To: design team
Subject: Kick-off, dry-brush robot for solar tables

A rental firm wants to place cleaning robots in solar parks in dry regions, where water is scarce. We are to build a self-propelled dry-brush robot that spans a table from its low edge to its high edge and runs along the row. Customers' crews will handle the units roughly and move them between sites.

**Table**
- Two framed modules high, each 1650 x 992 x 40 mm, 20 mm apart: 3320 mm. Other makes give 3280 to 3330 mm.
- Frame lips are 12 mm wide and stand 1.5 mm above the glass. The frames' rear flange is 30 mm wide and free near both table edges.
- Tilt 10 to 30 degrees, steps up to 10 mm, gaps up to 30 mm, modules up to 5 mm out of line.

**Duty**
- Sweep every cell, out and back: 600 m rows daily, 1000 m rows every second day.
- Run for 3 hours. There is no mains supply at the rows, and no daily crew visit.
- Report faults by radio. A person at the low edge must be able to stop it.
- Worn brushes are changed on site with hand tools.

**Environment**
- -20 to 45 °C, blowing sand, rain. Electrics IP65.
- Unpowered, it stays put in 15 m/s wind along the row. A 30 m/s gust must not lift it off.

**Limits**
- Length 4.0 m, for the trailer. On the dock: 600 mm along the row and 350 mm above the frames.
- 75 kg, for four people to carry.
- The site's docks and bridges continue the track on 70 mm wide rails. At each end the dock pushes in a 12 mm storm bolt, 46 mm from the robot's centre and 59 mm below the frame tops, true to 3 mm in height.

**Volume:** 300 a year.

We have our own machining, sheet-metal, welding and assembly shops, and regular suppliers of castings, extrusions, mouldings, rubber, electronics and surface finishing.

**Design reasoning**

**Loads that the table sets**

- Pace: 2000 m in 3 h needs 11 m/min. I take 15 m/min, which does it in 133 min.
- Weight: I plan for 72 kg, which pull with 353 N down the slope (72 kg x 9.81 x sin 30°).
- Jam: if one end is caught, the other drives on until its tyres slip, at an estimated 8 N m, or 133 N. Over 3.29 m this twists the robot against guide wheels 345 mm apart: 133 x 3.29 / 0.345 = 1270 N. With the weight, one guide wheel must bear about 1620 N.
- Gust: 540 Pa on 3.5 x 0.46 m lifts with about 870 N. At 30° the weight presses with 610 N, so each end must hold down 130 N.

**1. Support the middle as well as the ends**

Two 40 x 40 x 2 tubes of 6063 carry everything. On end wheels alone, 0.215 N/mm over 3290 mm would make them sag by 32 mm (5wL⁴/384EI), more than the bristles can take up. A third wheel pair, on the upper module's lower lip, cuts that to about 0.8 mm. Deeper tubes would cost height and mass.

The brush lies between the wheels of each pair. From the centre outward come 90 mm of brush, 13 mm of air, a 120 mm wheel and 6 mm of air. That makes the hood 460 mm wide.

**2. Two brush rollers with a joint**

One 3.3 m roller on a 60 x 2 core would be as stiff as both beams together (153,000 against 147,000 mm⁴) and would fight the frame on uneven tables. So two rollers meet in a booted universal joint beside the middle bearing.

- The brush is 180 mm in diameter and turns at 167 rpm. It advances 90 mm a turn, so its three helical rows strike every 30 mm. At 8.5 mm depth the contact is 76 mm long, and each spot is struck two or three times.
- Slots for the bearings' bolts set the depth from 8.5 to 20.5 mm.
- Bought 400 mm segments are bolted at their middles, 3 mm apart, because polypropylene grows about 2 mm in 40 K.
- The bristles start 31 mm from the table's middle, because the cells of a module 5 mm out of line start at 32 mm; from 35 mm they would miss 3 mm. That leaves 6.5 mm behind the middle bearing's bolts, too little to draw the nuts off them, so the nuts are held and the bolts turned. A long 2.5 mm key still reaches the joint's set screw.
- A 120 W motor with 18:1 gearing gives 5 N m, and 9 N m at peak. The belt then pulls 377 N of its 420 N; the gearbox bears 15 N m. A motor in line would stand well past the end cover, open to knocks. Beside the roller, it fits under the hood.

**3. Drive both ends**

With one driven end, every 50 N of drag at the other would put 480 N on a guide wheel. Each end therefore has its own 60 W braked motor at 75:1. One belt drives both wheels of the end.

- Rated torque is 6 N m, or 100 N of push an end, and takes 25 W at 40 rpm.
- When the tyres slip, the belt pulls 335 N of 420 N. The gearbox bears 20 N m, against a peak of 12. A wheel blocked at that peak would pull 503 N, so the drivers must still be set to limit it to 10 N m.
- Each wheel cups back over its bearings, so its load lies 3 mm from the nearer bearing's middle. At slip the belt's two strands pull the pulley with about 500 N, which loads the other bearing with 500 x 55 / 22 = 1250 N, of a 6003's static 3250 N.
- The wheels sink 1.9 mm into a 30 mm gap.

**4. Hang on the high edge, run loose at the low edge**

Guide wheels that fit both edges closely would bind on modules 5 mm out of line. The upper pair carries the robot; the lower pair has 6.7 mm of clearance.

- Guide plates slide on a crossbar to suit the table. Clamping friction alone should not carry the jam, so two 6 mm spring pins do. The nearer one takes 1620 x 240.5 / 136 = 2.9 kN in double shear. The pins' holes form a vernier with 3.5 mm steps.
- The end plates are 10 mm 6061-T6. I estimate 175 MPa in the jam, against a yield of 240 MPa; a proof load must confirm it.
- Plugs bonded into the beams take the plates' screws. The jam puts 130 N m on each corner. Even without the bond, two cross bolts 58 mm apart press the tube walls with 70 MPa, of the 170 MPa at which they yield.
- An acetal roller under the frame's rear flange at each end stops lift after 3 to 13 mm. The guide wheels reach 29.5 mm down the frame's edge, so they stay engaged.
- Two carrying handles at each end are screwed onto the crossbar's bolts, so that crews lift the frame and not the skin. They leave 111 mm for a hand beyond the guide plates, and pass 35 mm from the storm bolts. If one of the four people lets go, 350 N at 88 mm put 31 N m on a handle. That is 20 of 240 MPa, and pulls its M8 bolt with 2.5 kN, or 350 x 148 / 15 = 3.5 kN at the end plate. An A2-70 bolt yields at 16 kN, but its preload is still to be worked out.

**5. A skin that comes off**

A load-bearing shell would have to be unbolted from the structure for every repair. Instead six ribs hang under the beams, arch over the brush and carry two hoods of 1.2 mm 5052. The upper end cover laps over the hood and the lower one slips under it, so rain runs from sheet to sheet. Both covers are 1 mm stainless steel, for knocks.

**6. Live on sunlight**

Sweeping takes an estimated 165 W. A 600 m row takes 80 min, or 220 Wh; 1000 m takes 367 Wh. Three 20 W panels on the upper hood should give about 264 Wh on a good day. The battery holds 25.6 V x 30 Ah = 768 Wh, and still 614 Wh when it has worn to 80%. Three hours take 495 Wh, which a 20 Ah pack with its 512 Wh would give only when new. Battery swaps would need crew visits.

The brush fills the space under the hood, so battery and electronics sit in a gasketed box on the lower hood. Three driver boards run the motors and a controller carries the radio. The stop button is on the left of the lower end cover. It opens the contactor: the drives lose power and the brakes shut, while the radio stays on.

Four downward sensors lead the guide wheels by 42.5 mm and find the row's end. Two magnetic sensors find the dock.

**7. Cables away from the bristles**

One loom lies on each beam and plugs into the box's floor. Every lead has a plug, with slack to lift a hood by 200 mm and unplug it.

**Making 300 a year**

- Hoods, covers, box, ribs, brackets and guards: laser-cut and folded, with no dedicated tools. Bends are straight; holes stay clear of them.
- End and middle plates: laser-cut, with bearing seats bored in one set-up.
- Beams, cleats, crossbars, plugs and brush cores: sawn stock, drilled in jigs.
- Axles, shafts, sleeves, hubs, pins and carrying handles: turned, with related seats cut in one chucking.
- Running tyres: EPDM vulcanised onto the hubs. Guide tyres: polyurethane injected round theirs.
- Lid gasket: die-cut foam.
- Bought: gearmotors, belts, pulleys, bearings, joint, brush segments, panels, battery, charger, sensors, latches and fasteners.

**Assembly and service**

1. Build the wheel units, then both end carriages with motors, pulleys, crossbars and carrying handles.
2. Build the rollers, and the box, which is wired and tested on the bench.
3. Plug the beams; bolt on ribs and middle plate; dowel and screw on the carriages.
4. Lift the rollers in from below. Fit stub shafts through the end plates, then bearings, anti-lift rollers, guides pinned to the table's span, belts and guards.
5. Fit the brush drive, sensors and looms. Plug in and fit covers and hoods.
6. Run the robot on from the row's end. For a table of another span, pin the guides anew first.

To change a brush, the robot is taken off the table. The end cover, outer bearing and anti-lift roller come off, at the upper end also the brush belt and its pulley; the inner end is freed, the outer stub shaft is drawn out through the end plate and the roller drops out.

**Check against the brief**

- Length: met, 3800 of 4000 mm over the carrying handles.
- Dock room: met, 490 of 600 mm over the stop button and 323 of 350 mm above the frames.
- Mass: 72 kg estimated, with about 1 kg for the looms, which leaves only 3 kg to the limit for the parking clamp and the battery's heater; to be weighed, and to be tried by four people. In the sun the handles need gloves.
- Tables of 3280 to 3330 mm: met by the pin steps, which reach from 3271 to 3334 mm. Modules out of line: to be tested.
- Every cell swept: to be tested. The bristles reach from 31 to 1640 mm from the middle, and at -20 °C from 32 to 1639 mm. The cells lie between 37 and 1633 mm, and on a module 5 mm out of line between 32 and 1638 mm at the most. But the 3 mm gaps between segments rely on bristles splaying.
- Steps of 10 mm: to be tested. The undriven middle wheels take them at speed; I don't count on a start from rest, so after a stop there the controller must back up and take a run, which is still to be programmed. The anti-lift rollers need at least 5 mm of room there.
- Gaps of 30 mm, 30° tilt: to be tested.
- Docks and bridges: to be tested; they need a middle rail too, or the beams sag by 32 mm. Question to the buyer: do the site's have one, and if not, can it be added? And do the docks leave room for the carrying handles, which reach 1900 mm from the middle?
- Daily range: to be tested; 600 m leaves 44 of 264 Wh, little reserve after a dull day, and the radio's draw round the clock and the heater's in frost have yet to be taken off. 1000 m every second day takes 367 of 528 Wh.
- Three hours: 495 of 768 Wh, or of 614 Wh when the battery has worn to 80%; to be tested, as the 165 W are only an estimate.
- Wind of 15 m/s: 135 Pa x 0.74 m² x 1.3 = 130 N, against a cautious 190 N of grip (the jam is worked with a high 267 N for both ends); to be tested with dew and dust. But the gust's lift is still 217 N at 15 m/s, which cuts the grip to 190 x 393 / 610 = 122 N. That is too little, so a parking clamp must be added.
- Gust, blowing sand, rain, IP65 and temperature range: to be tested. LiFePO4 must not be charged below 0 °C, nor does it give at -20 °C the 81% that three hours take from a worn pack, so the battery needs a heater, which isn't in the model yet. How hot the box gets in the sun at 45 °C must be worked out.
- Storm bolt: met; the slots allow 10 mm along the row and 4 mm in height, of which the dock takes 3 mm and the tyres' squash 0.3 mm, leaving 0.7 mm for tyre wear.
- Radio reports: to be tested on site.
- Rough handling: to be tested with drops onto the end plates' tongues, on which the robot stands off the table.
- Stop from the low edge: met; but the brush has no brake and runs down. How long it does so must be measured, and a brake added if a hand can reach it by then.
- Brush change with hand tools: met, but the bearings are unbolted for it, so the bristle depth must be set again, with the hoods off, and the anti-lift roller's gap too.

design.py (build123d, millimetres) builds the pieces and their assembly, and ends with product, the parts list, where each made piece names the folder of its shop programs. Its other words: bodies: what moves as one, the first standing still; joins: how the copies of a body hold; joints: a tree, each at 0 in the pose drawn; couples: gears, screws, belts and cables; followers: pushed along until they touch; cables: drawn only; order: each copy with the way it comes from, and how far; show: about six seconds of the product at work; yearly: how many are made in a year; spec: the ratings, loads, sizes and flows of such a product; drives: what moves each axis. Part 1 of 4:

FILE: design.py
"""Row-spanning dry-brush cleaning robot for photovoltaic tables.

X runs along the row, Y up the slope from the table's middle. Heights count from the top of the module frames.
The lower carriage is the upper one turned half round, without the brush drive; sizes are those of the upper one.
"""
import math

from build123d import *


# The table that it works on
MODULE_W, MODULE_L, MODULE_H, MODULE_GAP = 992, 1650, 40, 20
MODULE_LIP, MODULE_FOOT, MODULE_WALL = 12, 30, 2
CELL_PITCH, CELL, CELL_CORNER = 160, 156, 9
LAMINATE_T, CELL_T, PANE_ROOM = 4, 0.3, 1.5  # the room round a laminate is filled with silicone
RAIL_W, RAIL_H, RAIL_Y = 40, 60, (420, 1250)
LIP_H = 1.5  # the frames stand so far above the glass
TRACK = RAIL_H + MODULE_H
TABLE_EDGE = MODULE_L + MODULE_GAP / 2
TRAVEL = 760

# Hoods and end covers
HOOD_W, HOOD_TOP, HOOD_H, HOOD_FOOT, HOOD_CHAMFER = 460, 290, 202, 18, 48
HOOD_T, HOOD_R = 1.2, 5
HOOD_UNDER = HOOD_H - HOOD_T
HOOD_LOW_Y, SEAM_Y, HOOD_HIGH_Y = -1718, -45, 1746
SEAM_GAP, SEAM_W, SEAM_T = 2, 10, 1.5
COVER_Y, COVER_T = 1750, 1
LOW_COVER_DEPTH, HIGH_COVER_DEPTH = 57, 82
LAP_POST_L, LAP_POST_D, LAP_SEAL_T, LAP_SEAL_W = 4, 7.1, 4, 15  # standoffs set the gap, which squeezes the foam by 30%
LAP_GAP = LAP_POST_L - HOOD_T
LOW_COVER_TOP = HOOD_UNDER - LAP_GAP
HIGH_COVER_TOP = HOOD_H + LAP_GAP + COVER_T
COVER_SCREW_X, COVER_SCREW_Y = 92, 1727
NOTCH_X, NOTCH_W, NOTCH_L = -130, 5, 10
SIDE_SCREW_Z, LOW_LAP_Y, HIGH_LAP_Y = 75, -1705, 1700
ANTENNA_X, ANTENNA_Y, ANTENNA_D, ANTENNA_H = -60, 1726, 23, 32
ANTENNA_SEAT = HOOD_UNDER - 1  # it stands on the frame, and hood and cover lift off over it
ANTENNA_STUD, ANTENNA_STUD_L, ANTENNA_HOLE, ANTENNA_SEAL_D = 12, 8, 27, 38
ANTENNA_LEG_X, ANTENNA_LEG_W, ANTENNA_SCREW_PITCH, ANTENNA_SCREW_Z = -17, 38, 20, 182  # its bracket
SMA_D, SMA_PITCH, SMA_L, SMA_DEPTH, SMA_DROP, SMA_OUTLET_L = 6.35, 0.7, 6, 5, 4, 12  # SMA jack and elbow plug, 1/4-36
BRACKET_T = 2
COVER_BRACKET_NECK, COVER_BRACKET_X, COVER_BRACKET_Z = 54, 14, 172
STOP_Y, STOP_Z, STOP_D, STOP_THREAD, STOP_DEPTH = 1733, 70, 16, 9.5, 28  # the stop button, on the lower cover's left side, at hand from the table's low edge

# Charging panels
PANEL_L, PANEL_W, PANEL_H = 530, 282, 25
PANEL_GAP, PANEL_SLOT = 3, (10, 6)  # take panels and hole patterns that are 1.5 off their length
PANEL_Y = [830 + k * (PANEL_L + PANEL_GAP) for k in (-1, 0, 1)]
PANEL_LIP, PANEL_CELLS, PANEL_CELL_PITCH, PANEL_BUSBAR = 9, (3, 12), (82, 41), 39
PANEL_FOOT, PANEL_SCREWS = 18, (264, 240)
PANEL_LEAD_X, PANEL_LEAD_Y, PANEL_LEAD_Z = 110, -160, 14.5
PANEL_SOCKET_D, PANEL_SOCKET_H, PANEL_SOCKET_L = 12, 18, 13
M12_PLUG_L, ELBOW_DROP, ELBOW_D = 22, 12, 9  # straight and elbow plugs

# Control box, about the middle of its underside
BOX_Y, BOX_W, BOX_L, BOX_H, BOX_T = -1314, 246, 372, 116.5, 1
LID_W, LID_L, LID_TOP, LID_SKIRT = 252, 378, 121, 18
WELD_ROOT = 0.2
LID_GASKET_T = 5  # a whole sheet, which also keeps the lid's heat off the battery; the box's rim sinks 1.5 into it
LID_GASKET_PRESS, LID_GASKET_R = 0.5, 1.5  # its edge presses on the lid's skirt all round, so that the rim meets foam wherever the lid lies in its play
LID_GASKET_SIZE = [side - 2 * BOX_T + 2 * LID_GASKET_PRESS for side in (LID_W, LID_L)]
LATCH_Y = (-122, 122)
LATCH_W, LATCH_T, LATCH_WIRE, LATCH_TAIL, LATCH_REACH = 15, 0.8, 1.8, 25, 13.2
LATCH_Z, LATCH_PIVOT, BAIL_PIVOT = 95, 5, (-4, 4.5)  # the bail pulls below the lever's pivot, 7 degrees past centre
KEEPER_L, HOOK_H, HOOK_LIP, LEVER_OPEN, BAIL_OPEN = 9.5, 6.5, 2.2, 130, 200
WALL_SCREW_X, WALL_SCREW_Z = (-110, 0, 110), 30
SEAL_WASHER_T = 1
WELD_STUD_L, WELD_STUD_FLANGE = 16, 6.5  # ISO 13918 PT M5, on both sides of the box's floor, which so has no screw holes
HOOD_STUDS, DECK_STUDS = [(x, y) for y in (-130, 120) for x in (-50, 50)], [(-46, -20), (46, -20), (24, 168)]
LOOM_X, LOOM_Y, LOOM_D, LOOM_RING_D, LOOM_SOCKET_L, LOOM_SOCKET_H = 96, 22, 36, 44, 15, 12  # the two sockets in the box's floor
OUTLET_D, OUTLET_L, OUTLET_Z = 24, 36, 170  # their elbow plugs
VENT_X, VENT_D, ISOLATOR_X, SWITCH_Z, SWITCH_D = 36, 12, 88, 42, 22
BATTERY_W, BATTERY_L, BATTERY_H, BATTERY_PLAY = 230, 140, 108, 2
BATTERY_POLE_X, BATTERY_POLE_Z = (-95, 95), 52
CLAMP_T, CLAMP_FOOT_W, BATTERY_STOP_SIZE = 1.5, 124, (240, 8, 40)
BATTERY_PAD_SIZE, PAD_GAP, ROOF_PAD_Y = (200, 20, 5), 3.5, 54  # foam, which takes up the pack's scatter
BATTERY_STOP_Y = BOX_T + CLAMP_T - BOX_L / 2
BATTERY_Y = BATTERY_STOP_Y + BATTERY_STOP_SIZE[1] + PAD_GAP + BATTERY_L / 2
CLAMP_ROOF = BOX_T + BATTERY_H + PAD_GAP
DECK_W, DECK_Y0, DECK_Y1, DECK_T = 236, -31, 182, 3
DECK_TOP = BOX_T + DECK_T
STANDOFF_H, BOARD_T, BOARD_EDGE = 10, 1.6, 4
BOARD_TOP = BOX_T + STANDOFF_H + BOARD_T
DRIVER_SIZE, DRIVER_AT = (74, 60), [(x, 76) for x in (-78, 0, 78)]
DRIVER_PORTS = {"power": (-21, -24), "motor": (-17.5, 21.5), "command": (19, 25)}
BRIDGE_AT, GAP_PAD_SIZE = (-13.5, 3), (45, 20, 8)  # a pad, squeezed by 1, leads each bridge's heat into the electronics plate
CONTROLLER_SIZE, CONTROLLER_AT = (110, 70), (-61, 146)
CONTROLLER_PORTS = {"power": (40, 29), "coil": (24, 29), "stop": (11, 30), "antenna": (-43, 8)}
SENSOR_PORTS = [(x, 30) for x in (-40, -27.5, -15, -2.5)]
COMMAND_PORTS, DOCK_PORTS = [(x, -30) for x in (-28, 0, 28)], [(x, -30) for x in (-41, 14)]
CHARGER_SIZE, CHARGER_AT = (100, 48, 30), (0, 17)
CONTACTOR_SIZE, CONTACTOR_AT = (34, 26, 38), (30, 122)
FUSE_SIZE, FUSE_AT = (32, 18, 24), (89, 122)
EAR, EAR_T = 6, 2  # fixing ears of these three units

# Frame
PLATE_Y, MIDDLE_Y = 1675, -7.5  # faces that carry the bearing sleeves
JAM_LOAD = 1620
PLATE_T, END_PLATE_T = 5, 10  # the end plates bear 175 MPa in that jam, of 240
PLATE_OUT, MIDDLE_BACK = PLATE_Y + END_PLATE_T, MIDDLE_Y - PLATE_T
BEAM, BEAM_WALL, BEAM_X, BEAM_Z = 40, 2, 152, 144
BEAM_TOP, BEAM_UNDER, BEAM_SIDE, BEAM_OUTSIDE = BEAM_Z + BEAM / 2, BEAM_Z - BEAM / 2, BEAM_X - BEAM / 2, BEAM_X + BEAM / 2
BEAM_BORE = BEAM - 2 * BEAM_WALL
BEAM_PLUG, BEAM_PLUG_L, PLUG_NOSE = BEAM_BORE - 0.3, 100, 1  # bonded in with epoxy, and bolted through both side walls
PLUG_CROSS_SCREWS, PLUG_CROSS_HOLE = (30, 88), 8.4  # without the bond, the jam's 130 N m a corner press these holes with 70 MPa
PLUG_END_X, PLUG_END_Z, PLUG_THREAD = 9, -7, 17
DOWEL_D, DOWEL_L, DOWEL_HOLE_L, DOWEL_AT = 6, 20, 12, (11, 9)  # one in each beam plug locates the end plates
RIVET_NUT_HOLE, RIVET_NUT_HEAD = 9, 1.5
BEAM_SEAT = BEAM_UNDER - RIVET_NUT_HEAD
CLEAT, CLEAT_T, CLEAT_W, CLEAT_HOLE = 35, 4, 36, 23
RIB_Y = (-1400, -1150, -130, 100, 770, 1400)
RIB_T, RIB_FLANGE, RIB_SCREW, RIB_FOOT, RIB_ARCH, RIB_TAB = 2, 26, 14, 50, 98, 32
TIE_Y, END_TIE_Y, TIE_W, TIE_T = (-1360, -760, -430, -100, 250, 410, 810, 940, 1320), 1520, 4.8, 1.2
LEAD_LANES, MOTOR_LANE, OUTER_LANE = (136, 140, 144, 148), 154, 160  # where the looms' cables lie on the beams
UNDER_LANES, UNDER_Y = (167, 162), (1448, 1476)  # the end and dock sensors' leads under the beams, and where they go down
BOW_Y, BOW_L, BOW_H, BOW_ASIDE, PANEL_LOOP = (-1060, -940), 70, 16, 6, 55  # slack for lifting the hoods
MOTOR_CABLE, LEAD, BATTERY_WIRE, WIRE, SIGNAL = 7, 4, 4, 3, 3  # diameters
GROMMET = (22, 17, 28)  # hole, bore, flange; the leads' plugs pass it
ANTENNA_WAY, STOP_WAY = (22, 178), (138, 178)
CLIP_W, CLIP_T, CLIP_REACH = 10, 1, 9  # P-clips
COAX_RISE_Z, COAX_RUN_X, COAX_RUN_Z = 180, -55, 196  # the antenna's lead is clipped up the end plate, and on over the brush gearbox
TONGUE_W, TONGUE_FOOT, TONGUE_TIP_W, TONGUE_ROOT_R = 200, -40, 132, 15
DOCK_SLOT, DOCK_SLOT_X, DOCK_SLOT_Z = (40, 20), 46, -59  # the 12 mm storm bolt of the site's dock may be 10 off along the row and 4 in height
ROLLER_Z, ROLLER_SLOT = -63, 10  # sets the anti-lift roller 3 to 13 under the frame; a step of 10 takes up 5
GUARD_T, GUARD_SCREW_X, GUARD_SCREW_Z, GUARD_TOP, GUARD_SLOTS = 1.5, 80, 29, 35, (50, 8)
SENSOR_X, DOCK_SENSOR_X, SENSOR_Y = 215, 190, 1610  # beside the tyres, over the 70 wide rails of the site's bridges and dock
SENSOR_Z, SENSOR_D, SENSOR_L = 42, 12, 50  # a step of 10 stays 12 outside the end sensors' blind zone
SENSOR_SHELF, SENSOR_SCREW_Z, SENSOR_THREAD, SENSOR_BRACKET_W = 78, (136, 152), 10, 24

# Running wheels; along an axle, sizes count outward from the plate's inner face
WHEEL_X, WHEEL_D, WHEEL_W, WHEEL_GAP = 163, 120, 40, 10  # the tread lies across the frame's lip at every span, and clears the glass
WHEEL_Z = WHEEL_D / 2
HUB_D, HUB_RIM, HUB_WEB, HUB_BOSS_D, HUB_BOSS_L = 100, 4, 6, 32, 20
HUB_SEAT = -(WHEEL_GAP + WHEEL_W - HUB_WEB)
TREADS, TREAD_D, TYRE_SQUASH = 36, 3, 0.3  # the robot's weight presses the tyres in
BEARING_6003, BEARING_6001 = (17, 22.8, 35, 10), (12, 17.1, 28, 8)  # bore, inner ring, outside, width
SLEEVE_D, SLEEVE_L, SLEEVE_SHOULDER, SLEEVE_THROAT = 42, 35, 3, 30
SLEEVE_FLANGE_D, SLEEVE_FLANGE_T, SLEEVE_PCD, SLEEVE_PILOT, SPACER_D, SPACER_L = 66, 10, 54, 5, 22, 12
BEARING_IN = SLEEVE_SHOULDER - SLEEVE_L
BEARING_OUT = BEARING_IN + 2 * BEARING_6003[3] + SPACER_L
AXLE_COLLAR, AXLE_THREAD, END_WASHER_D, END_WASHER_T = 21, 16, 25, 5
SHAFT_CLIP_17, SHAFT_CLIP_12 = (16.2, 2.3, 1), (11.5, 1.8, 1)  # DIN 471 groove, ring width, thickness
BORE_CLIP_35, BORE_CLIP_28 = (37, 3.4, 1.5), (29.4, 2.9, 1.2)  # DIN 472 groove, ring width, thickness
CLIP_PLAY, SLIP, TIGHT, LEAD_IN = 0.1, 0.03, 0.01, 0.5
KEY_5, KEY_6 = (5, 16, 3, 2.3), (6, 16, 3.5, 2.8)  # DIN 6885 width, length, depth in shaft and hub

# Belts, pulleys and gearmotors; the belts bear 420 N in steady work, or 10 N m, and the tyres slip at about 8 N m
BELT_PITCH, BELT_W, BELT_BACK, BELT_LAND = 5, 15, 1.17, 0.57  # 5GT
PULLEY_TEETH, PULLEY_BORE, PULLEY_L, PULLEY_HUB_L, PULLEY_KEY = 30, 14, 28, 8, 9
PULLEY_GAP, BRUSH_PULLEY_GAP = 10, 6  # from the gearbox's face
PULLEY_R = PULLEY_TEETH * BELT_PITCH / math.tau
BELT_MIDDLE = (PULLEY_L + PULLEY_HUB_L) / 2
TRAVEL_BELT_L, BRUSH_BELT_L = 890, 405
BRUSH_Z, MOTOR_ANGLE = 80, 40
MOTOR_REACH = (BRUSH_BELT_L - PULLEY_TEETH * BELT_PITCH) / 2
MOTOR_X = MOTOR_REACH * math.cos(math.radians(MOTOR_ANGLE))
MOTOR_Z = BRUSH_Z + MOTOR_REACH * math.sin(math.radians(MOTOR_ANGLE))
GEARBOX_D, MOTOR_D, MOTOR_PILOT, MOTOR_PCD, GEARBOX_THREAD = 60, 57, 40, 52, 15
TRAVEL_GEARBOX_L, BRUSH_GEARBOX_L, GEARMOTOR_L, BRAKE_L, SOCKET_L, MOTOR_PLUG_L = 72, 52, 140, 32, 10, 30
MOTOR_SOCKET_D, PLUG_DEPTH = 16, 7
TRAVEL_RPM, BRUSH_RPM = 3000 / 75, 3000 / 18
MOTOR_POST_D, MOTOR_POST_L, MOTOR_POST_THREAD, MOTOR_POST_AT = 14, 27, 13, ((52, 12), (52, -14), (-20, -40))
MOTOR_SLIDE = (-2, 10)  # toward the brush; its lowest setting takes 8
BRUSH_MOTOR_Y = PLATE_OUT + MOTOR_POST_L
IDLER_X, IDLER_Z, IDLER_SLIDE, IDLER_SLOT_ANGLE = 146, 109, (-3, 9), 33
PIN_FLATS, PIN_SHOULDER_D, PIN_THREAD, IDLER_BASE_L, ROLLER_BASE_L = 19, 16, 13, 10, 13
ROLLER_D, ROLLER_W, IDLER_W = 30, 40, 2 * BEARING_6001[3]

# Brush; sizes along a roller count from the table's middle
BRUSH_D, CORE_D, CORE_WALL, BRUSH_START, CORE_START = 180, 60, 2, 31, 95  # the innermost segments reach on over the joint
SEGMENT_D, SEGMENT_BORE, SEGMENT_L, SEGMENTS = 70, 60.6, 400, 4
SEGMENT_GAP = 3  # each is bolted at its middle only, and grows 2 in 40 K
SEGMENT_PITCH = SEGMENT_L + SEGMENT_GAP
TUFT_ROWS, TUFT_PITCH, TUFT_ROOT, TUFT_TIP, HELIX_LEAD = 3, 25, 22, 46, 600  # the rows run on from segment to segment
CORE_PLUG_HEAD, CORE_PLUG_L, CORE_PLUG_THREAD, CORE_PLUG_PLAY = 3, 48, 11, 0.25
CORE_PIN_D, CORE_PIN_L, CORE_PIN_Z = 5, 20, 30  # ISO 8752
BRUSH_END = BRUSH_START + SEGMENTS * SEGMENT_PITCH - SEGMENT_GAP
CORE_L = BRUSH_END - CORE_START - 2 * CORE_PLUG_HEAD
SHAFT_D, STUB_FLANGE_D, STUB_FLANGE_T, STUB_PCD, STUB_PILOT = 20, 46, 8, 34, 10
STUB_SEAT = BRUSH_MOTOR_Y + BRUSH_PULLEY_GAP - BRUSH_END
JOINT_Y, JOINT_D, JOINT_L, JOINT_BORE_L = 50, 32, 62, 20  # DIN 808 universal joint between the rollers, beside the middle bearing
JOINT_KEY, JOINT_SCREW, BOOT_D, BOOT_L = 21.5, 23, 39, 34  # about the joint's middle
UNIT_BOLTS, UNIT_FLANGE_T, UNIT_BOSS_D, UNIT_BOSS_L, UNIT_L = 71, 8, 50, 16, 24  # KFL004 flange bearing
BRUSH_SLOT = 12  # sets the bristles 8.5 to 20.5 deep

# Guide bars; Y counts outward from the wheels' axles
GUIDE_X, GUIDE_D, GUIDE_W, GUIDE_Z, GUIDE_RING_D, GUIDE_RIBS = 172.5, 105, 25, -17, 70, 56
GUIDE_Y = TABLE_EDGE + GUIDE_D / 2
SPAN_STEP, LOW_GUIDE_STEPS = 3.5, 2  # the lower wheels run 6.7 clear, so that the robot rides over modules that are 5 out of line without skewing
HIGH_GUIDE_Y = GUIDE_Y - TYRE_SQUASH
LOW_GUIDE_Y = HIGH_GUIDE_Y + LOW_GUIDE_STEPS * SPAN_STEP
GUIDE_DISC_D, GUIDE_DISC_T, GUIDE_BOSS_D, GUIDE_BOSS_L = 90, 10, 38, 24
GUIDE_SEAT_D = BEARING_6001[2] - 2 * TIGHT  # 28 N7: the outer rings turn under load, and are pressed in
GUIDE_PLATE_T, GUIDE_PLATE_HALF, GUIDE_PLATE_BACK = 3, 192, -12
GUIDE_PLATE_RELIEF = ((104, -5), (140, GUIDE_PLATE_BACK))  # clears the end plate at the narrowest span
TOP_PLATE_NOSE, BOTTOM_PLATE_NOSE = (26, 120, 53), (40, 172, 58)
GUIDE_POST_X, GUIDE_POST_Y, GUIDE_POST_D = 111, 43, 12
CROSSBAR_DEPTH, CROSSBAR_H, CROSSBAR_BOLT_X = 60, 30, 81
SPAN_BOLT_X, SPAN_BOLT_Y, SPAN_SLIDE = 40, 14, (-11, 21)  # inward at each end, for tables of 3280 to 3330
SPAN_PIN_D, SPAN_PIN_L, SPAN_PIN_X, SPAN_PIN_Y = 6, 40, 68, 2  # ISO 8752; the jam shears one with 2.9 kN, and presses the plates' holes with 80 MPa
PLATE_PIN_Y = (SPAN_PIN_Y, SPAN_PIN_Y + 4 * SPAN_STEP)  # with the crossbar's holes a vernier; the two ends together give every step of the span
CROSSBAR_PIN_Y = [SPAN_PIN_Y + 3 * k * SPAN_STEP for k in range(-2, 3)]
GUIDE_COLLAR_D, GUIDE_AXLE_BORE = 16, 8.5
GUIDE_SPACER_L = (CROSSBAR_H - 2 * BEARING_6001[3]) / 2
CARRY_D, CARRY_L, CARRY_END_D, CARRY_END_L, CARRY_BAR = 25, 155, 28, 12, 6  # the carrying handles pass between the guide plates

CLEAR = {3: 3.2, 4: 4.5, 5: 5.5, 6: 6.6, 8: 9}  # clearance holes
PITCH = {3: 0.5, 4: 0.7, 5: 0.8, 6: 1, 8: 1.25, 12: 1, 16: 0.75, 22: 1.5, 36: 1.5, SMA_D: SMA_PITCH}
CLINCH_HOLE, STANDOFF_HOLE, WELD_STUD_HOLE = 6.4, 4.2, 7
SUNK_HEAD = 2.24 * 8  # ISO 10642 M8

UP, DOWN, INWARD, OUTWARD, RIGHT, LEFT = Rot(0, 0, 0), Rot(180, 0, 0), Rot(90, 0, 0), Rot(-90, 0, 0), Rot(0, 90, 0), Rot(0, -90, 0)
ON_BASE = (Align.CENTER, Align.CENTER, Align.MIN)
SIDES = (-1, 1)


def at(x, y, z, axis=UP, turn=0):
    return Pos(x, y, z) * axis * Rot(0, 0, turn)


def along(z, axis=UP):
    return at(0, 0, z, axis)


def facing(side):
    return RIGHT if side > 0 else LEFT


def polar(radius, angle, centre=(0, 0)):
    return centre[0] + radius * math.cos(math.radians(angle)), centre[1] + radius * math.sin(math.radians(angle))


def bolt_circle(pcd, centre=(0, 0)):
    return [polar(pcd / 2, 45 + 90 * k, centre) for k in range(4)]


def corners(w, l, centre=(0, 0)):
    return [(centre[0] + sx * w / 2, centre[1] + sy * l / 2) for sy in SIDES for sx in SIDES]


def board_holes(size, centre=(0, 0)):
    return corners(size[0] - 2 * BOARD_EDGE, size[1] - 2 * BOARD_EDGE, centre)


def ear_holes(size, centre=(0, 0)):
    return [(centre[0] + s * (size[0] / 2 + EAR), centre[1]) for s in SIDES]


def both_sides(half):
    """One half of an outline, completed by its mirror image."""
    return [*half, *[(-x, y) for x, y in reversed(half)]]


def hood_outline(grow=0, side=0):
    """The hood's outer section from left to right; top and chamfers moved out by grow, the side walls by side."""
    half, top = HOOD_W / 2 + side, HOOD_H + grow
    flat = HOOD_TOP / 2 + grow * math.tan(math.radians(HOOD_CHAMFER / 2))
    shoulder = top - (half - flat) * math.tan(math.radians(HOOD_CHAMFER))
    return [(-half, HOOD_FOOT), (-half, shoulder), (-flat, top), (flat, top), (half, shoulder), (half, HOOD_FOOT)]


def bent_section(points, t, r):
    """Section of sheet t thick that lies to the right of a line of points, with bends of inner radius r."""
    points = [Vector(p) for p in points]
    ways = [(b - a).normalized() for a, b in zip(points, points[1:])]
    rights = [Vector(w.Y, -w.X) for w in (ways[0], *ways, ways[-1])]
    far = [p + (a + b) * (t / (1 + a.dot(b))) for p, a, b in zip(points, rights, rights[1:])]
    with BuildSketch() as section:
        Polygon(*far, *points[::-1], align=None)
        for near, other, a, b in zip(points[1:], far[1:], ways, ways[1:]):
            inner, outer = (other, near) if a.cross(b).Z < 0 else (near, other)
            fillet(section.vertices().sort_by_distance(outer)[0], r + t)
            fillet(section.vertices().sort_by_distance(inner)[0], r)
    return section.sketch


def flange(middle, out, fold, width, t, leg, ears=0):
    """A square bend of inner radius t and its straight leg. It starts at an edge of the sheet's inner face, runs on toward out and turns toward fold; ears widen the leg."""
    root = Plane(middle, x_dir=out, z_dir=Vector(out).cross(Vector(fold)))
    with BuildPart() as folded:
        with BuildSketch(Plane(middle, x_dir=root.z_dir, z_dir=out)):
            with Locations((0, t / 2)):
                Rectangle(width, t)
        revolve(axis=Axis(root.origin + root.y_dir * t, root.z_dir), revolution_arc=90)
        with Locations(root.location * Pos(0, t) * Rot(0, 0, 90) * Pos(leg / 2, -1.5 * t)):
            Box(leg, t, width + 2 * ears)
    return folded.part


def turned(*profile):
    """Half section (radius, z) of a round piece; a third number chamfers that corner."""
    with BuildSketch() as half:
        Polygon(*[p[:2] for p in profile], align=None)
        for r, z, size in (p for p in profile if len(p) == 3):
            chamfer(half.vertices().sort_by_distance((r, z, 0))[0], size)
    return Plane.XZ * half.sketch


def keyseat(shaft_d, key, z):
    """Outline of a key's seat on the +X side of a shaft, at its floor."""
    with BuildSketch(Plane((shaft_d / 2 - key[2], 0, z), x_dir=(0, 0, 1), z_dir=(1, 0, 0))) as seat:
        SlotOverall(key[1], key[0])
    return seat.sketch


def keyed_bore(bore, key):
    with BuildSketch() as hole:
        Circle(bore / 2)
        Rectangle(bore / 2 + key[3], key[0], align=(Align.MIN, Align.CENTER))
    return hole.sketch


def setting_slot(centre, slide, width, angle):
    """A slot that reaches from slide[0] to slide[1] along angle."""
    with BuildSketch() as slot:
        with Locations(polar(sum(slide) / 2, angle, centre)):
            SlotCenterToCenter(slide[1] - slide[0], width, angle)
    return slot.sketch


# Hoods and covers

def hood_shell(y0, y1):
    """A hood from y0 to y1, with the holes for the ribs under it."""
    with BuildPart() as shell:
        with BuildSketch(Plane.XZ.offset(-y1)):
            add(bent_section(hood_outline(), HOOD_T, HOOD_R))
        extrude(amount=y1 - y0)
        with Locations(*[at(0, y, SIDE_SCREW_Z, RIGHT) for y in RIB_Y if y0 < y < y1]):
            Hole(CLEAR[5] / 2)
    return shell.part


def make_lower_hood():
    with BuildPart() as hood:
        add(hood_shell(HOOD_LOW_Y, SEAM_Y - SEAM_GAP / 2))
        with Locations(at(0, LOW_LAP_Y, SIDE_SCREW_Z, RIGHT)):
            Hole(CLEAR[5] / 2)
        with Locations(*[(x, BOX_Y + y, HOOD_H) for x, y in HOOD_STUDS]):
            Hole(WELD_STUD_HOLE / 2)
        with Locations(*[(s * LOOM_X, BOX_Y + LOOM_Y, HOOD_H) for s in SIDES]):
            Hole(LOOM_RING_D / 2 + 1.5)
    return hood.part


def make_upper_hood():
    with BuildPart() as hood:
        add(hood_shell(SEAM_Y + SEAM_GAP / 2, HOOD_HIGH_Y))
        with Locations(at(0, HIGH_LAP_Y, SIDE_SCREW_Z, RIGHT)):
            Hole(CLINCH_HOLE / 2)
        with Locations(*[(s * COVER_SCREW_X, COVER_SCREW_Y, HOOD_H) for s in SIDES]):
            Hole(LAP_POST_D / 2)
        with BuildSketch(Plane.XY.offset(HOOD_H)):
            with Locations(*[p for y in PANEL_Y for p in corners(*PANEL_SCREWS, (0, y))]):
                SlotOverall(*PANEL_SLOT, 90)
        extrude(amount=-HOOD_T, mode=Mode.SUBTRACT)
        with Locations(*[(PANEL_LEAD_X, y + PANEL_LEAD_Y, HOOD_H) for y in PANEL_Y]):
            Hole(PANEL_SOCKET_D / 2 + 0.25)
        with Locations((ANTENNA_X, ANTENNA_Y, HOOD_H)):
            Hole(ANTENNA_HOLE / 2)
    return hood.part


def cover_shell(grow, side, depth):
    """Six-sided end plate on XY with five flanges folded up."""
    bend = 2 * COVER_T
    outline = [Vector(p) for p in hood_outline(grow - bend, side - bend)]
    with BuildPart() as shell:
        with BuildSketch():
            Polygon(*outline[::-1], align=None)
        extrude(amount=COVER_T)
        for a, b in zip(outline, outline[1:]):
            way = (b - a).normalized()
            add(flange((a + b) / 2 + Vector(0, 0, COVER_T), (-way.Y, way.X, 0), (0, 0, 1), (b - a).length - 0.4, COVER_T, depth - bend))
    return shell.part


def make_lower_end_cover():
    with BuildPart() as cover:
        add(cover_shell(LOW_COVER_TOP - HOOD_H, -HOOD_T, LOW_COVER_DEPTH))
        with Locations(at(0, SIDE_SCREW_Z, COVER_Y + LOW_LAP_Y, RIGHT)):
            Hole(CLINCH_HOLE / 2)
        with Locations(*[at(s * COVER_SCREW_X, LOW_COVER_TOP, COVER_Y - COVER_SCREW_Y, OUTWARD) for s in SIDES]):
            Hole(CLEAR[5] / 2)
        with Locations(at(HOOD_W / 2 - HOOD_T, STOP_Z, COVER_Y - STOP_Y, RIGHT)):
            Hole(STOP_D / 2 + 0.1, COVER_T)
        with Locations((-NOTCH_X, LOW_COVER_TOP, 0)):
            Box(NOTCH_W, 6 * COVER_T, 2 * NOTCH_L, mode=Mode.SUBTRACT)
    return cover.part


def make_upper_end_cover():
    with BuildPart() as cover:
        add(cover_shell(HIGH_COVER_TOP - HOOD_H, COVER_T, HIGH_COVER_DEPTH))
        with Locations(at(0, SIDE_SCREW_Z, COVER_Y - HIGH_LAP_Y, RIGHT), *[at(s * COVER_SCREW_X, HIGH_COVER_TOP, COVER_Y - COVER_SCREW_Y, OUTWARD) for s in SIDES]):
            Hole(CLEAR[5] / 2)
        with Locations(at(ANTENNA_X, HIGH_COVER_TOP, COVER_Y - ANTENNA_Y, OUTWARD)):
            Hole(ANTENNA_HOLE / 2)
    return cover.part


def make_cover_bracket():
    """Top face on Z = 0, its leg on the plate at Y = 0."""
    bend, reach, arm = 2 * BRACKET_T, COVER_SCREW_Y - PLATE_OUT, 12
    drop = LOW_COVER_TOP - COVER_T - COVER_BRACKET_Z
    with BuildPart() as bracket:
        with BuildSketch() as top:
            Polygon(*both_sides([(COVER_BRACKET_NECK / 2, bend), (COVER_BRACKET_NECK / 2, reach - 2 * arm), (COVER_SCREW_X + arm, reach - arm), (COVER_SCREW_X + arm, reach + arm)]), align=None)
            fillet(top.vertices().filter_by(lambda v: v.Y > bend + 1), 4)
            with Locations(*[(s * COVER_SCREW_X, reach) for s in SIDES]):
                Circle(CLINCH_HOLE / 2, mode=Mode.SUBTRACT)
        extrude(amount=-BRACKET_T)
        add(flange((0, bend, -BRACKET_T), (0, -1, 0), (0, 0, -1), COVER_BRACKET_NECK, BRACKET_T, drop + 11 - bend))
        with Locations(*[at(s * COVER_BRACKET_X, 0, -drop, INWARD) for s in SIDES]):
            Hole(CLEAR[6] / 2)
    return bracket.part


def make_antenna_bracket():
    """Top face on Z = 0, its leg on the plate at Y = 0."""
    bend, seat, drop = 2 * BRACKET_T, (ANTENNA_X - ANTENNA_LEG_X, ANTENNA_Y - PLATE_OUT), ANTENNA_SEAT - ANTENNA_SCREW_Z
    half, rim = ANTENNA_LEG_W / 2, ANTENNA_HOLE / 2
    with BuildPart() as bracket:
        with BuildSketch() as top:
            Polygon((half, bend), (half, 4 * bend), (seat[0] + rim, seat[1] + rim), (seat[0] - rim, seat[1] + rim), (seat[0] - rim, seat[1] - rim), (-half, 4 * bend), (-half, bend), align=None)
            fillet(top.vertices().filter_by(lambda v: v.Y > bend + 1), 4)
            with Locations(seat):
                Circle(ANTENNA_STUD / 2 + 0.25, mode=Mode.SUBTRACT)
        extrude(amount=-BRACKET_T)
        add(flange((0, bend, -BRACKET_T), (0, -1, 0), (0, 0, -1), ANTENNA_LEG_W, BRACKET_T, drop + 9 - bend))
        with Locations(*[at(s * ANTENNA_SCREW_PITCH / 2, 0, -drop, INWARD) for s in SIDES]):
            Hole(CLEAR[5] / 2)
    return bracket.part


def lap_seal(gap_floor, side, radius):
    """Foam at its free thickness, about the middle of the gap that it is squeezed into."""
    with BuildPart() as seal:
        with BuildSketch(Plane.XZ):
            add(bent_section(hood_outline(gap_floor + (LAP_GAP + LAP_SEAL_T) / 2 - HOOD_H, side)[1:-1], LAP_SEAL_T, radius))
        extrude(amount=-LAP_SEAL_W)
    return seal.part


def make_lower_lap_seal():
    return lap_seal(LOW_COVER_TOP, -5, HOOD_R - LAP_GAP)


def make_upper_lap_seal():
    return lap_seal(HOOD_H, -1, HOOD_R)


def make_seam_strip():
    with BuildPart() as strip:
        with BuildSketch(Plane.XZ):
            add(bent_section(hood_outline(SEAM_T, SEAM_T), SEAM_T, HOOD_R + HOOD_T))
        extrude(amount=SEAM_W / 2, both=True)
        with BuildSketch(Plane.XZ):
            add(bent_section(hood_outline(SEAM_T / 2, SEAM_T / 2), SEAM_T / 2 + HOOD_T, HOOD_R))
        extrude(amount=SEAM_GAP / 2, both=True)
    return strip.part


# Control box

def folded_tray(w, l, h):
    """Open box of sheet as it leaves the brake; the walls meet corner to corner."""
    bend = 2 * BOX_T
    with BuildPart() as folded:
        Box(w - 2 * bend, l - 2 * bend, BOX_T, align=ON_BASE)
        for s in SIDES:
            add(flange((s * (w / 2 - bend), 0, BOX_T), (s, 0, 0), (0, 0, 1), l - 2 * bend - 0.4, BOX_T, h - bend, ears=1))
            add(flange((0, s * (l / 2 - bend), BOX_T), (0, s, 0), (0, 0, 1), w - 2 * bend - 0.4, BOX_T, h - bend, ears=1))
    return folded.part


def tray_room(w, l, h, grow=0):
    wall = BOX_T - grow
    with BuildPart() as room:
        with Locations((0, 0, wall)):
            Box(w - 2 * wall, l - 2 * wall, h - wall, align=ON_BASE)
        fillet(room.edges().group_by(Axis.Z)[0], BOX_T + grow)
    return room.part


def welded_tray(w, l, h):
    """The same with its four seams and their bend reliefs TIG-welded shut."""
    # Only the root of each weld is drawn
    with BuildPart() as welded:
        add(folded_tray(w, l, h))
        add(tray_room(w, l, h, WELD_ROOT))
        add(tray_room(w, l, h), mode=Mode.SUBTRACT)
    return welded.part


def make_box(tray=welded_tray):
    with BuildPart() as box:
        add(tray(BOX_W, BOX_L, BOX_H))
        with Locations(*[(s * LOOM_X, LOOM_Y, BOX_T) for s in SIDES]):
            Hole(LOOM_D / 2 + 0.15)
        with Locations(*[at(x, -BOX_L / 2, WALL_SCREW_Z, INWARD) for x in WALL_SCREW_X]):
            Hole(CLEAR[5] / 2, BOX_T)
        for x, d in ((VENT_X, VENT_D), (ISOLATOR_X, SWITCH_D)):
            with Locations(at(x, BOX_L / 2, SWITCH_Z, OUTWARD)):
                Hole(d / 2 + 0.15, BOX_T)
    return box.part


def make_lid(tray=welded_tray):
    return tray(LID_W, LID_L, LID_SKIRT)


def make_lid_gasket():
    with BuildPart() as gasket:
        with BuildSketch():
            RectangleRounded(*LID_GASKET_SIZE, LID_GASKET_R)
        extrude(amount=LID_GASKET_T)
    return gasket.part


def make_battery_clamp():
    """It hangs on the box's lower wall, spans the battery and stands on the electronics plate."""
    t, bend = CLAMP_T, 2 * CLAMP_T
    front, back = BOX_T - BOX_L / 2, BATTERY_Y + BATTERY_L / 2
    w, drop = BATTERY_W + 2 * BATTERY_PLAY - 2 * t, CLAMP_ROOF - t - DECK_TOP - bend
    with BuildPart() as clamp:
        with BuildSketch(Plane.XY.offset(CLAMP_ROOF)):
            with Locations((0, (front + bend + back - t) / 2)):
                Rectangle(w, back - t - front - bend)
            with Locations((0, BATTERY_Y)):
                RectangleRounded(w - 60, BATTERY_L - 60, 15, mode=Mode.SUBTRACT)
        extrude(amount=t)
        add(flange((0, front + bend, CLAMP_ROOF), (0, -1, 0), (0, 0, -1), w - 1, t, CLAMP_ROOF - t - WALL_SCREW_Z + 12, ears=5))
        add(flange((0, back - t, CLAMP_ROOF), (0, 1, 0), (0, 0, -1), CLAMP_FOOT_W, t, drop))
        add(flange((0, back + t, DECK_TOP + bend), (0, 0, -1), (0, 1, 0), CLAMP_FOOT_W, t, 20))
        for s in SIDES:
            add(flange((s * w / 2, BATTERY_Y, CLAMP_ROOF), (s, 0, 0), (0, 0, -1), BATTERY_L - 40, t, 20))
        with Locations(*[at(x, front, WALL_SCREW_Z, INWARD) for x in WALL_SCREW_X], *[(*p, DECK_TOP + t) for p in DECK_STUDS[:2]]):
            Hole(CLEAR[5] / 2, t)
    return clamp.part


def make_battery_stop():
    """The battery leans on it down the slope. The wall screws end inside it; its face on the clamp lies on Y = 0."""
    with BuildPart() as stop:
        Box(*BATTERY_STOP_SIZE, align=(Align.CENTER, Align.MIN, Align.MIN))
        with Locations(*[at(x, 0, WALL_SCREW_Z - BOX_T, INWARD) for x in WALL_SCREW_X]):
            Hole(5 / 2)
    return stop.part


STANDOFFS_AT = [*[p for c in DRIVER_AT for p in board_holes(DRIVER_SIZE, c)], *board_holes(CONTROLLER_SIZE, CONTROLLER_AT)]
STUDS_AT = [*ear_holes(CHARGER_SIZE, CHARGER_AT), *ear_holes(CONTACTOR_SIZE, CONTACTOR_AT), *ear_holes(FUSE_SIZE, FUSE_AT)]


def make_electronics_plate():
    with BuildPart() as plate:
        with BuildSketch():
            with Locations((0, (DECK_Y0 + DECK_Y1) / 2)):
                RectangleRounded(DECK_W, DECK_Y1 - DECK_Y0, 4)
            with Locations(*[(s * DECK_W / 2, LOOM_Y) for s in SIDES]):
                SlotCenterToCenter(DECK_W - 2 * LOOM_X, LOOM_RING_D + 2, mode=Mode.SUBTRACT)
            with Locations(*DECK_STUDS):
                Circle(WELD_STUD_HOLE / 2, mode=Mode.SUBTRACT)
            with Locations(*STANDOFFS_AT):
                Circle(STANDOFF_HOLE / 2, mode=Mode.SUBTRACT)
            with Locations(*STUDS_AT):
                Circle(4 / 2, mode=Mode.SUBTRACT)
        extrude(amount=DECK_T)
    return plate.part


def bare_board(size):
    with BuildPart() as board:
        with BuildSketch():
            RectangleRounded(*size, 2)
            with Locations(*board_holes(size)):
                Circle(CLEAR[3] / 2, mode=Mode.SUBTRACT)
        extrude(amount=BOARD_T)
    return board.part


def make_driver_board():
    return bare_board(DRIVER_SIZE)


def make_controller_board():
    return bare_board(CONTROLLER_SIZE)


# Frame

CLEAT_BOLT_Y = MIDDLE_BACK - CLEAT_HOLE
PLUG_SCREW_Y = [s * (PLATE_Y - d) for s in SIDES for d in PLUG_CROSS_SCREWS]
PLUG_END_SCREWS = [(s * BEAM_X + k * PLUG_END_X, BEAM_Z + PLUG_END_Z) for s in SIDES for k in SIDES]
DOWELS = [(s * BEAM_X + DOWEL_AT[0], BEAM_Z + DOWEL_AT[1]) for s in SIDES]
CROSSBAR_HOLES = [(s * CROSSBAR_BOLT_X, GUIDE_Z) for s in SIDES]
BRACKET_HOLES = [(s * COVER_BRACKET_X, COVER_BRACKET_Z) for s in SIDES]
MOTOR_POSTS = [(x - MOTOR_X, z + MOTOR_Z) for x, z in MOTOR_POST_AT]
MOTOR_SCREWS = bolt_circle(MOTOR_PCD, (MOTOR_X, MOTOR_Z))
SLEEVE_SCREWS = [p for s in SIDES for p in bolt_circle(SLEEVE_PCD, (s * WHEEL_X, WHEEL_Z))]
ANTENNA_SCREWS = [(ANTENNA_LEG_X + s * ANTENNA_SCREW_PITCH / 2, ANTENNA_SCREW_Z) for s in SIDES]
CLIP_SCREWS = [(-LEAD_LANES[1] - CLIP_REACH, COAX_RISE_Z), (COAX_RUN_X, COAX_RUN_Z - CLIP_REACH)]
GUARD_SCREWS = [(s * GUARD_SCREW_X, GUARD_SCREW_Z) for s in SIDES]
PILOT_PLAY = 0.1
MIDDLE_SEATS = {SLEEVE_D + PILOT_PLAY: [(s * WHEEL_X, WHEEL_Z) for s in SIDES]}
END_SEATS = {**MIDDLE_SEATS, MOTOR_PILOT + PILOT_PLAY: [(MOTOR_X, MOTOR_Z)]}


def make_beam():
    with BuildPart() as beam:
        with BuildSketch(Plane.XZ):
            RectangleRounded(BEAM, BEAM, BEAM_WALL)
            Rectangle(BEAM_BORE, BEAM_BORE, mode=Mode.SUBTRACT)
        extrude(amount=PLATE_Y, both=True)
        with Locations(*[(0, y) for y in (*RIB_Y, CLEAT_BOLT_Y)]):
            Hole(RIVET_NUT_HOLE / 2)
        with Locations(*[at(0, y, 0, RIGHT) for y in PLUG_SCREW_Y]):
            Hole(PLUG_CROSS_HOLE / 2)
        with Locations(*[at(0, e * SENSOR_Y, z - BEAM_Z, RIGHT) for e in SIDES for z in SENSOR_SCREW_Z]):
            Hole(CLEAR[5] / 2)
    return beam.part


def make_beam_plug():
    """Its face lies on Y = 0. Either side takes a sensor bracket, so that it fits all four corners."""
    with BuildPart() as plug:
        with BuildSketch(Plane.XZ):
            Rectangle(BEAM_PLUG, BEAM_PLUG)
        extrude(amount=BEAM_PLUG_L)
        chamfer(plug.edges().group_by(Axis.Y)[0], PLUG_NOSE)
        with Locations(*[at(s * PLUG_END_X, 0, PLUG_END_Z, OUTWARD) for s in SIDES]):
            Hole(8 / 2, PLUG_THREAD)
            Hole((8 - PITCH[8]) / 2, PLUG_THREAD + 3)
        with Locations(*[at(0, -d, 0, RIGHT) for d in PLUG_CROSS_SCREWS]):
            Hole(PLUG_CROSS_HOLE / 2)
        with Locations(*[at(s * BEAM_PLUG / 2, SENSOR_Y - PLATE_Y, z - BEAM_Z, facing(s)) for s in SIDES for z in SENSOR_SCREW_Z]):
            Hole(5 / 2, SENSOR_THREAD)
            Hole((5 - PITCH[5]) / 2, SENSOR_THREAD + 3)
        with Locations(at(DOWEL_AT[0], 0, DOWEL_AT[1], OUTWARD)):
            Hole(DOWEL_D / 2, DOWEL_HOLE_L)
    return plug.part


def make_cleat():
    with BuildPart() as cleat:
        with BuildSketch():
            Polygon((0, 0), (CLEAT, 0), (CLEAT, CLEAT_T), (CLEAT_T, CLEAT_T), (CLEAT_T, CLEAT), (0, CLEAT), align=None)
        extrude(amount=CLEAT_W / 2, both=True)
        with Locations(at(CLEAT_HOLE, 0, 0, INWARD), at(0, CLEAT_HOLE, 0, LEFT)):
            Hole(CLEAR[6] / 2)
    return cleat.part


def plate_outline():
    return hood_outline(-2, -6)[::-1]


def wheel_and_brush_holes(opening):
    """What all three support plates have: screw holes for two bearing sleeves, and slots for a brush bearing."""
    with BuildSketch() as holes:
        with Locations(*SLEEVE_SCREWS):
            Circle(CLEAR[5] / 2)
        with Locations((0, BRUSH_Z - BRUSH_SLOT / 2)):
            SlotCenterToCenter(BRUSH_SLOT, opening, 90)
            with GridLocations(UNIT_BOLTS, 0, 2, 1):
                SlotCenterToCenter(BRUSH_SLOT, CLEAR[8], 90)
    return holes.sketch


def end_plate(own_holes):
    tongue = both_sides([(-TONGUE_W / 2, HOOD_FOOT), (-TONGUE_W / 2, TONGUE_FOOT), (-TONGUE_TIP_W / 2, ROLLER_Z - 20)])
    roots = tongue[0], tongue[-1]
    with BuildPart() as plate:
        with BuildSketch() as outline:
            Polygon(*plate_outline(), *tongue, align=None)
            fillet(outline.vertices().filter_by(lambda v: (v.X, v.Y) not in roots), 5)
            fillet([outline.vertices().sort_by_distance(root)[0] for root in roots], TONGUE_ROOT_R)
            add(wheel_and_brush_holes(STUB_FLANGE_D + 2), mode=Mode.SUBTRACT)  # the stub shaft comes out through it, and the roller then drops out
            add(own_holes, mode=Mode.SUBTRACT)
            with Locations(*MOTOR_SCREWS):
                Circle(CLEAR[5] / 2, mode=Mode.SUBTRACT)
            with Locations(*PLUG_END_SCREWS):
                Circle(CLEAR[8] / 2, mode=Mode.SUBTRACT)
            with Locations(*DOWELS):
                Circle(DOWEL_D / 2, mode=Mode.SUBTRACT)
            with Locations(*[(s * DOCK_SLOT_X, DOCK_SLOT_Z) for s in SIDES]):
                SlotOverall(*DOCK_SLOT, mode=Mode.SUBTRACT)
            with Locations((0, ROLLER_Z)):
                SlotCenterToCenter(ROLLER_SLOT, CLEAR[8], 90, mode=Mode.SUBTRACT)
            add(setting_slot((IDLER_X, IDLER_Z), IDLER_SLIDE, CLEAR[8], IDLER_SLOT_ANGLE), mode=Mode.SUBTRACT)
            with Locations(*GUARD_SCREWS):
                Circle(5 / 2, mode=Mode.SUBTRACT)
        extrude(amount=END_PLATE_T)
        for d, centres in END_SEATS.items():
            with Locations(*[(*p, END_PLATE_T) for p in centres]):
                CounterSinkHole(d / 2, d / 2 + LEAD_IN, counter_sink_angle=90)
        with Locations(*[(*p, END_PLATE_T) for p in CROSSBAR_HOLES]):
            CounterSinkHole(CLEAR[8] / 2, SUNK_HEAD / 2, counter_sink_angle=90)  # no head stands out toward the module frames
    return plate.part


def make_lower_end_plate():
    with BuildSketch() as holes:
        with Locations(*BRACKET_HOLES):
            Circle(CLEAR[6] / 2)
        with Locations(STOP_WAY):
            Circle(GROMMET[0] / 2)
    return end_plate(holes.sketch)


def make_upper_end_plate():
    with BuildSketch() as holes:
        add(setting_slot((-MOTOR_X, MOTOR_Z), MOTOR_SLIDE, GEARBOX_D + 1, -MOTOR_ANGLE))  # passes the brush gearbox
        with Locations(*MOTOR_POSTS):
            Circle(CLEAR[6] / 2)
        with Locations(ANTENNA_WAY):
            Circle(GROMMET[0] / 2)
        with Locations(*ANTENNA_SCREWS, *CLIP_SCREWS):
            Circle(5 / 2)
    return end_plate(holes.sketch)


def make_middle_plate():
    with BuildPart() as plate:
        with BuildSketch() as outline:
            Polygon(*plate_outline(), align=None)
            with Locations(*[(s * BEAM_X, BEAM_UNDER) for s in SIDES]):
                Rectangle(BEAM + 0.6, HOOD_H, align=(Align.CENTER, Align.MIN), mode=Mode.SUBTRACT)  # the beams drop in
            with Locations((0, BRUSH_Z)):
                Rectangle(SHAFT_D + 6, BRUSH_Z, align=(Align.CENTER, Align.MAX), mode=Mode.SUBTRACT)  # the middle shaft goes in from below
            fillet(outline.vertices().filter_by(lambda v: abs(v.Y - BEAM_UNDER) > 1 and abs(v.Y - BRUSH_Z) > 1), 3)
            add(wheel_and_brush_holes(SHAFT_D + 6), mode=Mode.SUBTRACT)
            with Locations(*[(s * BEAM_X, BEAM_SEAT - CLEAT_HOLE) for s in SIDES]):
                Circle(CLEAR[6] / 2, mode=Mode.SUBTRACT)
            with Locations((0, (BRUSH_Z + HOOD_H) / 2 + 10)):
                SlotOverall(200, 50, mode=Mode.SUBTRACT)
        extrude(amount=PLATE_T)
        for d, centres in MIDDLE_SEATS.items():
            with Locations(*[(*p, PLATE_T) for p in centres]):
                CounterSinkHole(d / 2, d / 2 + LEAD_IN, counter_sink_angle=90)
    return plate.part

def make_rib():
    """It arches over the brush, hangs under the beams, and carries the hood on three flanges."""
    bend = 2 * RIB_T
    side, top, seat, neck = HOOD_W / 2 - HOOD_T - bend, HOOD_UNDER - bend, BEAM_SEAT - bend, BEAM_SIDE - 1
    with BuildPart() as rib:
        with BuildSketch():
            Polygon(*both_sides([(side, RIB_FOOT), (side, seat - 20), (side - 20, seat), (neck, seat), (neck, top)]), align=None)
            with Locations((0, BRUSH_Z)):
                Circle(RIB_ARCH, mode=Mode.SUBTRACT)
        extrude(amount=RIB_T)
        add(flange((0, top, RIB_T), (0, 1, 0), (0, 0, 1), 2 * neck, RIB_T, RIB_FLANGE - bend))
        for s in SIDES:
            add(flange((s * BEAM_X, seat, RIB_T), (0, 1, 0), (0, 0, 1), RIB_TAB, RIB_T, RIB_FLANGE - bend))
            add(flange((s * side, SIDE_SCREW_Z, RIB_T), (s, 0, 0), (0, 0, 1), RIB_TAB, RIB_T, RIB_FLANGE - bend))
        with Locations(at(0, SIDE_SCREW_Z, RIB_SCREW, RIGHT)):
            Hole(CLINCH_HOLE / 2)
        with Locations(*[at(s * BEAM_X, seat, RIB_SCREW, OUTWARD) for s in SIDES]):
            Hole(CLEAR[6] / 2)
    return rib.part


def make_sensor_bracket():
    """Its leg lies on the beam's side at Y = 0. The inner hole is for a dock sensor."""
    bend, reach = 2 * BRACKET_T, SENSOR_X - BEAM_OUTSIDE
    with BuildPart() as bracket:
        with BuildSketch():
            with Locations((0, -bend)):
                Rectangle(SENSOR_BRACKET_W, reach - bend, align=(Align.CENTER, Align.MAX))
            with Locations((0, -reach)):
                Circle(SENSOR_BRACKET_W / 2)
            with Locations((0, -reach), (0, BEAM_OUTSIDE - DOCK_SENSOR_X)):
                Circle(SENSOR_D / 2 + 0.25, mode=Mode.SUBTRACT)
        extrude(amount=BRACKET_T)
        add(flange((0, -bend, BRACKET_T), (0, 1, 0), (0, 0, 1), SENSOR_BRACKET_W, BRACKET_T, SENSOR_SCREW_Z[1] - SENSOR_SHELF + 9 - bend))
        with Locations(*[at(0, 0, z - SENSOR_SHELF, OUTWARD) for z in SENSOR_SCREW_Z]):
            Hole(CLEAR[5] / 2)
    return bracket.part


def make_belt_guard():
    """Closes the belts' room from below, and lets sand fall through. Its leg lies on the plate at Y = 0."""
    bend, w, reach = 2 * GUARD_T, HOOD_W - 12, COVER_Y - PLATE_OUT - 3
    with BuildPart() as guard:
        with BuildSketch(Plane.XY.offset(HOOD_FOOT)) as floor:
            with Locations((0, bend)):
                Rectangle(w, reach - bend, align=(Align.CENTER, Align.MIN))
            fillet(floor.vertices().group_by(Axis.Y)[-1], 3)
            with Locations((0, (reach + bend) / 2)):
                with GridLocations(GUARD_SLOTS[0], 0, GUARD_SLOTS[1], 1):
                    SlotOverall(40, 5, 90, mode=Mode.SUBTRACT)
        extrude(amount=GUARD_T)
        add(flange((0, bend, HOOD_FOOT + GUARD_T), (0, -1, 0), (0, 0, 1), w, GUARD_T, GUARD_TOP - HOOD_FOOT - bend))
        with Locations(*[at(x, 0, z, INWARD) for x, z in GUARD_SCREWS]):
            Hole(CLEAR[5] / 2)
    return guard.part


def make_motor_plate():
    with BuildPart() as plate:
        with BuildSketch() as outline:
            Polygon((64, -24), (64, 22), (12, 33), (-33, 33), (-39, -42), (-16, -54), align=None)
            fillet(outline.vertices(), 8)
            Circle((MOTOR_PILOT + 4 * PILOT_PLAY) / 2, mode=Mode.SUBTRACT)
            with Locations(*bolt_circle(MOTOR_PCD)):
                Circle(CLEAR[5] / 2, mode=Mode.SUBTRACT)
            for post in MOTOR_POST_AT:
                add(setting_slot(post, MOTOR_SLIDE, CLEAR[6], 180 - MOTOR_ANGLE), mode=Mode.SUBTRACT)  # tightens the belt
        extrude(amount=PLATE_T)
    return plate.part


def plain_sleeve(d, bore, length, edge=LEAD_IN):
    with BuildPart() as sleeve:
        revolve(turned((bore / 2, 0), (d / 2, 0, edge), (d / 2, length, edge), (bore / 2, length)), Axis.Z)
    return sleeve.part


def make_motor_post():
    with BuildPart() as post:
        add(plain_sleeve(MOTOR_POST_D, 6 - PITCH[6], MOTOR_POST_L))
        with Locations(DOWN, at(0, 0, MOTOR_POST_L)):
            Hole(6 / 2, MOTOR_POST_THREAD)
    return post.part


# Running wheels

def make_bearing_sleeve():
    seat, (groove, _, clip) = BEARING_6003[2] / 2, BORE_CLIP_35
    clip_end = BEARING_OUT + clip + CLIP_PLAY
    with BuildPart() as sleeve:
        revolve(turned((SLEEVE_THROAT / 2, -SLEEVE_L), (SLEEVE_D / 2, -SLEEVE_L, LEAD_IN), (SLEEVE_D / 2, -SLEEVE_FLANGE_T),
                       (SLEEVE_FLANGE_D / 2, -SLEEVE_FLANGE_T, LEAD_IN), (SLEEVE_FLANGE_D / 2, 0, LEAD_IN), (SLEEVE_D / 2, 0), (SLEEVE_D / 2, SLEEVE_PILOT, LEAD_IN),
                       (seat, SLEEVE_PILOT, LEAD_IN), (seat, clip_end), (groove / 2, clip_end), (groove / 2, BEARING_OUT), (seat, BEARING_OUT),
                       (seat, BEARING_IN), (SLEEVE_THROAT / 2, BEARING_IN)), Axis.Z)
        with Locations(*bolt_circle(SLEEVE_PCD)):
            Hole(5 / 2)
    return sleeve.part


def make_bearing_spacer():
    """It lies between the inner rings."""
    return plain_sleeve(SPACER_D, BEARING_6003[0] + 0.2, SPACER_L)


AXLE_END = HUB_SEAT - HUB_BOSS_L + 0.5


def make_axle():
    seat, hub, pulley = (BEARING_6003[0] + TIGHT) / 2, (BEARING_6003[0] - SLIP) / 2, (PULLEY_BORE - SLIP) / 2
    groove, clip_end = SHAFT_CLIP_17[0] / 2, BEARING_OUT + SHAFT_CLIP_17[2] + CLIP_PLAY
    with BuildPart() as axle:
        revolve(turned((0, AXLE_END), (hub, AXLE_END, LEAD_IN), (hub, HUB_SEAT), (AXLE_COLLAR / 2, HUB_SEAT), (AXLE_COLLAR / 2, BEARING_IN),
                       (seat, BEARING_IN), (seat, BEARING_OUT), (groove, BEARING_OUT), (groove, clip_end), (seat, clip_end), (seat, PULLEY_GAP, LEAD_IN),
                       (pulley, PULLEY_GAP), (pulley, PULLEY_GAP + PULLEY_L, LEAD_IN), (0, PULLEY_GAP + PULLEY_L)), Axis.Z)
        extrude(keyseat(PULLEY_BORE, KEY_5, PULLEY_GAP + PULLEY_KEY), KEY_5[0], mode=Mode.SUBTRACT)
        extrude(keyseat(BEARING_6003[0], KEY_5, HUB_SEAT - HUB_BOSS_L / 2), KEY_5[0], mode=Mode.SUBTRACT)
        with Locations(at(0, 0, AXLE_END, DOWN)):
            Hole(6 / 2, AXLE_THREAD)
            Hole((6 - PITCH[6]) / 2, AXLE_THREAD + 3)
    return axle.part


def make_wheel_hub():
    """A cup that reaches back over the bearing sleeve; Z = 0 is its seat on the axle."""
    bore, mouth = BEARING_6003[0] / 2, WHEEL_W - HUB_WEB
    with BuildPart() as hub:
        revolve(turned((bore, -HUB_BOSS_L, LEAD_IN), (HUB_BOSS_D / 2, -HUB_BOSS_L, LEAD_IN), (HUB_BOSS_D / 2, -HUB_WEB), (HUB_D / 2, -HUB_WEB), (HUB_D / 2, mouth),
                       (HUB_D / 2 - HUB_RIM, mouth, LEAD_IN), (HUB_D / 2 - HUB_RIM, 0), (bore, 0, LEAD_IN)), Axis.Z)
        extrude(keyed_bore(2 * bore, KEY_5), -HUB_BOSS_L, mode=Mode.SUBTRACT)
    return hub.part


def make_wheel_washer():
    with BuildPart() as washer:
        Cylinder(END_WASHER_D / 2, END_WASHER_T, align=ON_BASE)
        Hole(CLEAR[6] / 2)
    return washer.part


def make_running_tyre():
    with BuildPart() as tyre:
        revolve(turned((HUB_D / 2, -WHEEL_W / 2), (WHEEL_D / 2, -WHEEL_W / 2, 2), (WHEEL_D / 2, WHEEL_W / 2, 2), (HUB_D / 2, WHEEL_W / 2)), Axis.Z)
        with PolarLocations(WHEEL_D / 2, TREADS, 180 / TREADS):
            Hole(TREAD_D / 2)
    return tyre.part


def hexagon_pin(base_l, seat_l):
    """It is tightened on its serrated bolt by the hexagon."""
    seat, groove, clip = (BEARING_6001[0] - TIGHT) / 2, SHAFT_CLIP_12[0] / 2, base_l + seat_l
    clip_end = clip + SHAFT_CLIP_12[2] + CLIP_PLAY
    with BuildPart() as pin:
        with BuildSketch():
            RegularPolygon(PIN_FLATS / 2, 6, major_radius=False)
        extrude(amount=base_l - 2)
        revolve(turned((0, 0), (PIN_SHOULDER_D / 2, 0), (PIN_SHOULDER_D / 2, base_l), (seat, base_l), (seat, clip), (groove, clip),
                       (groove, clip_end), (seat, clip_end), (seat, clip + 3, LEAD_IN), (0, clip + 3)), Axis.Z)
        with Locations(DOWN):
            Hole(8 / 2, PIN_THREAD)
            Hole((8 - PITCH[8]) / 2, PIN_THREAD + 3)
    return pin.part


def make_idler_pin():
    return hexagon_pin(IDLER_BASE_L, IDLER_W)


def make_roller_pin():
    return hexagon_pin(ROLLER_BASE_L, ROLLER_W)


def make_anti_lift_roller():
    return plain_sleeve(ROLLER_D, BEARING_6001[0] + 0.2, ROLLER_W - 0.4, 1.5)
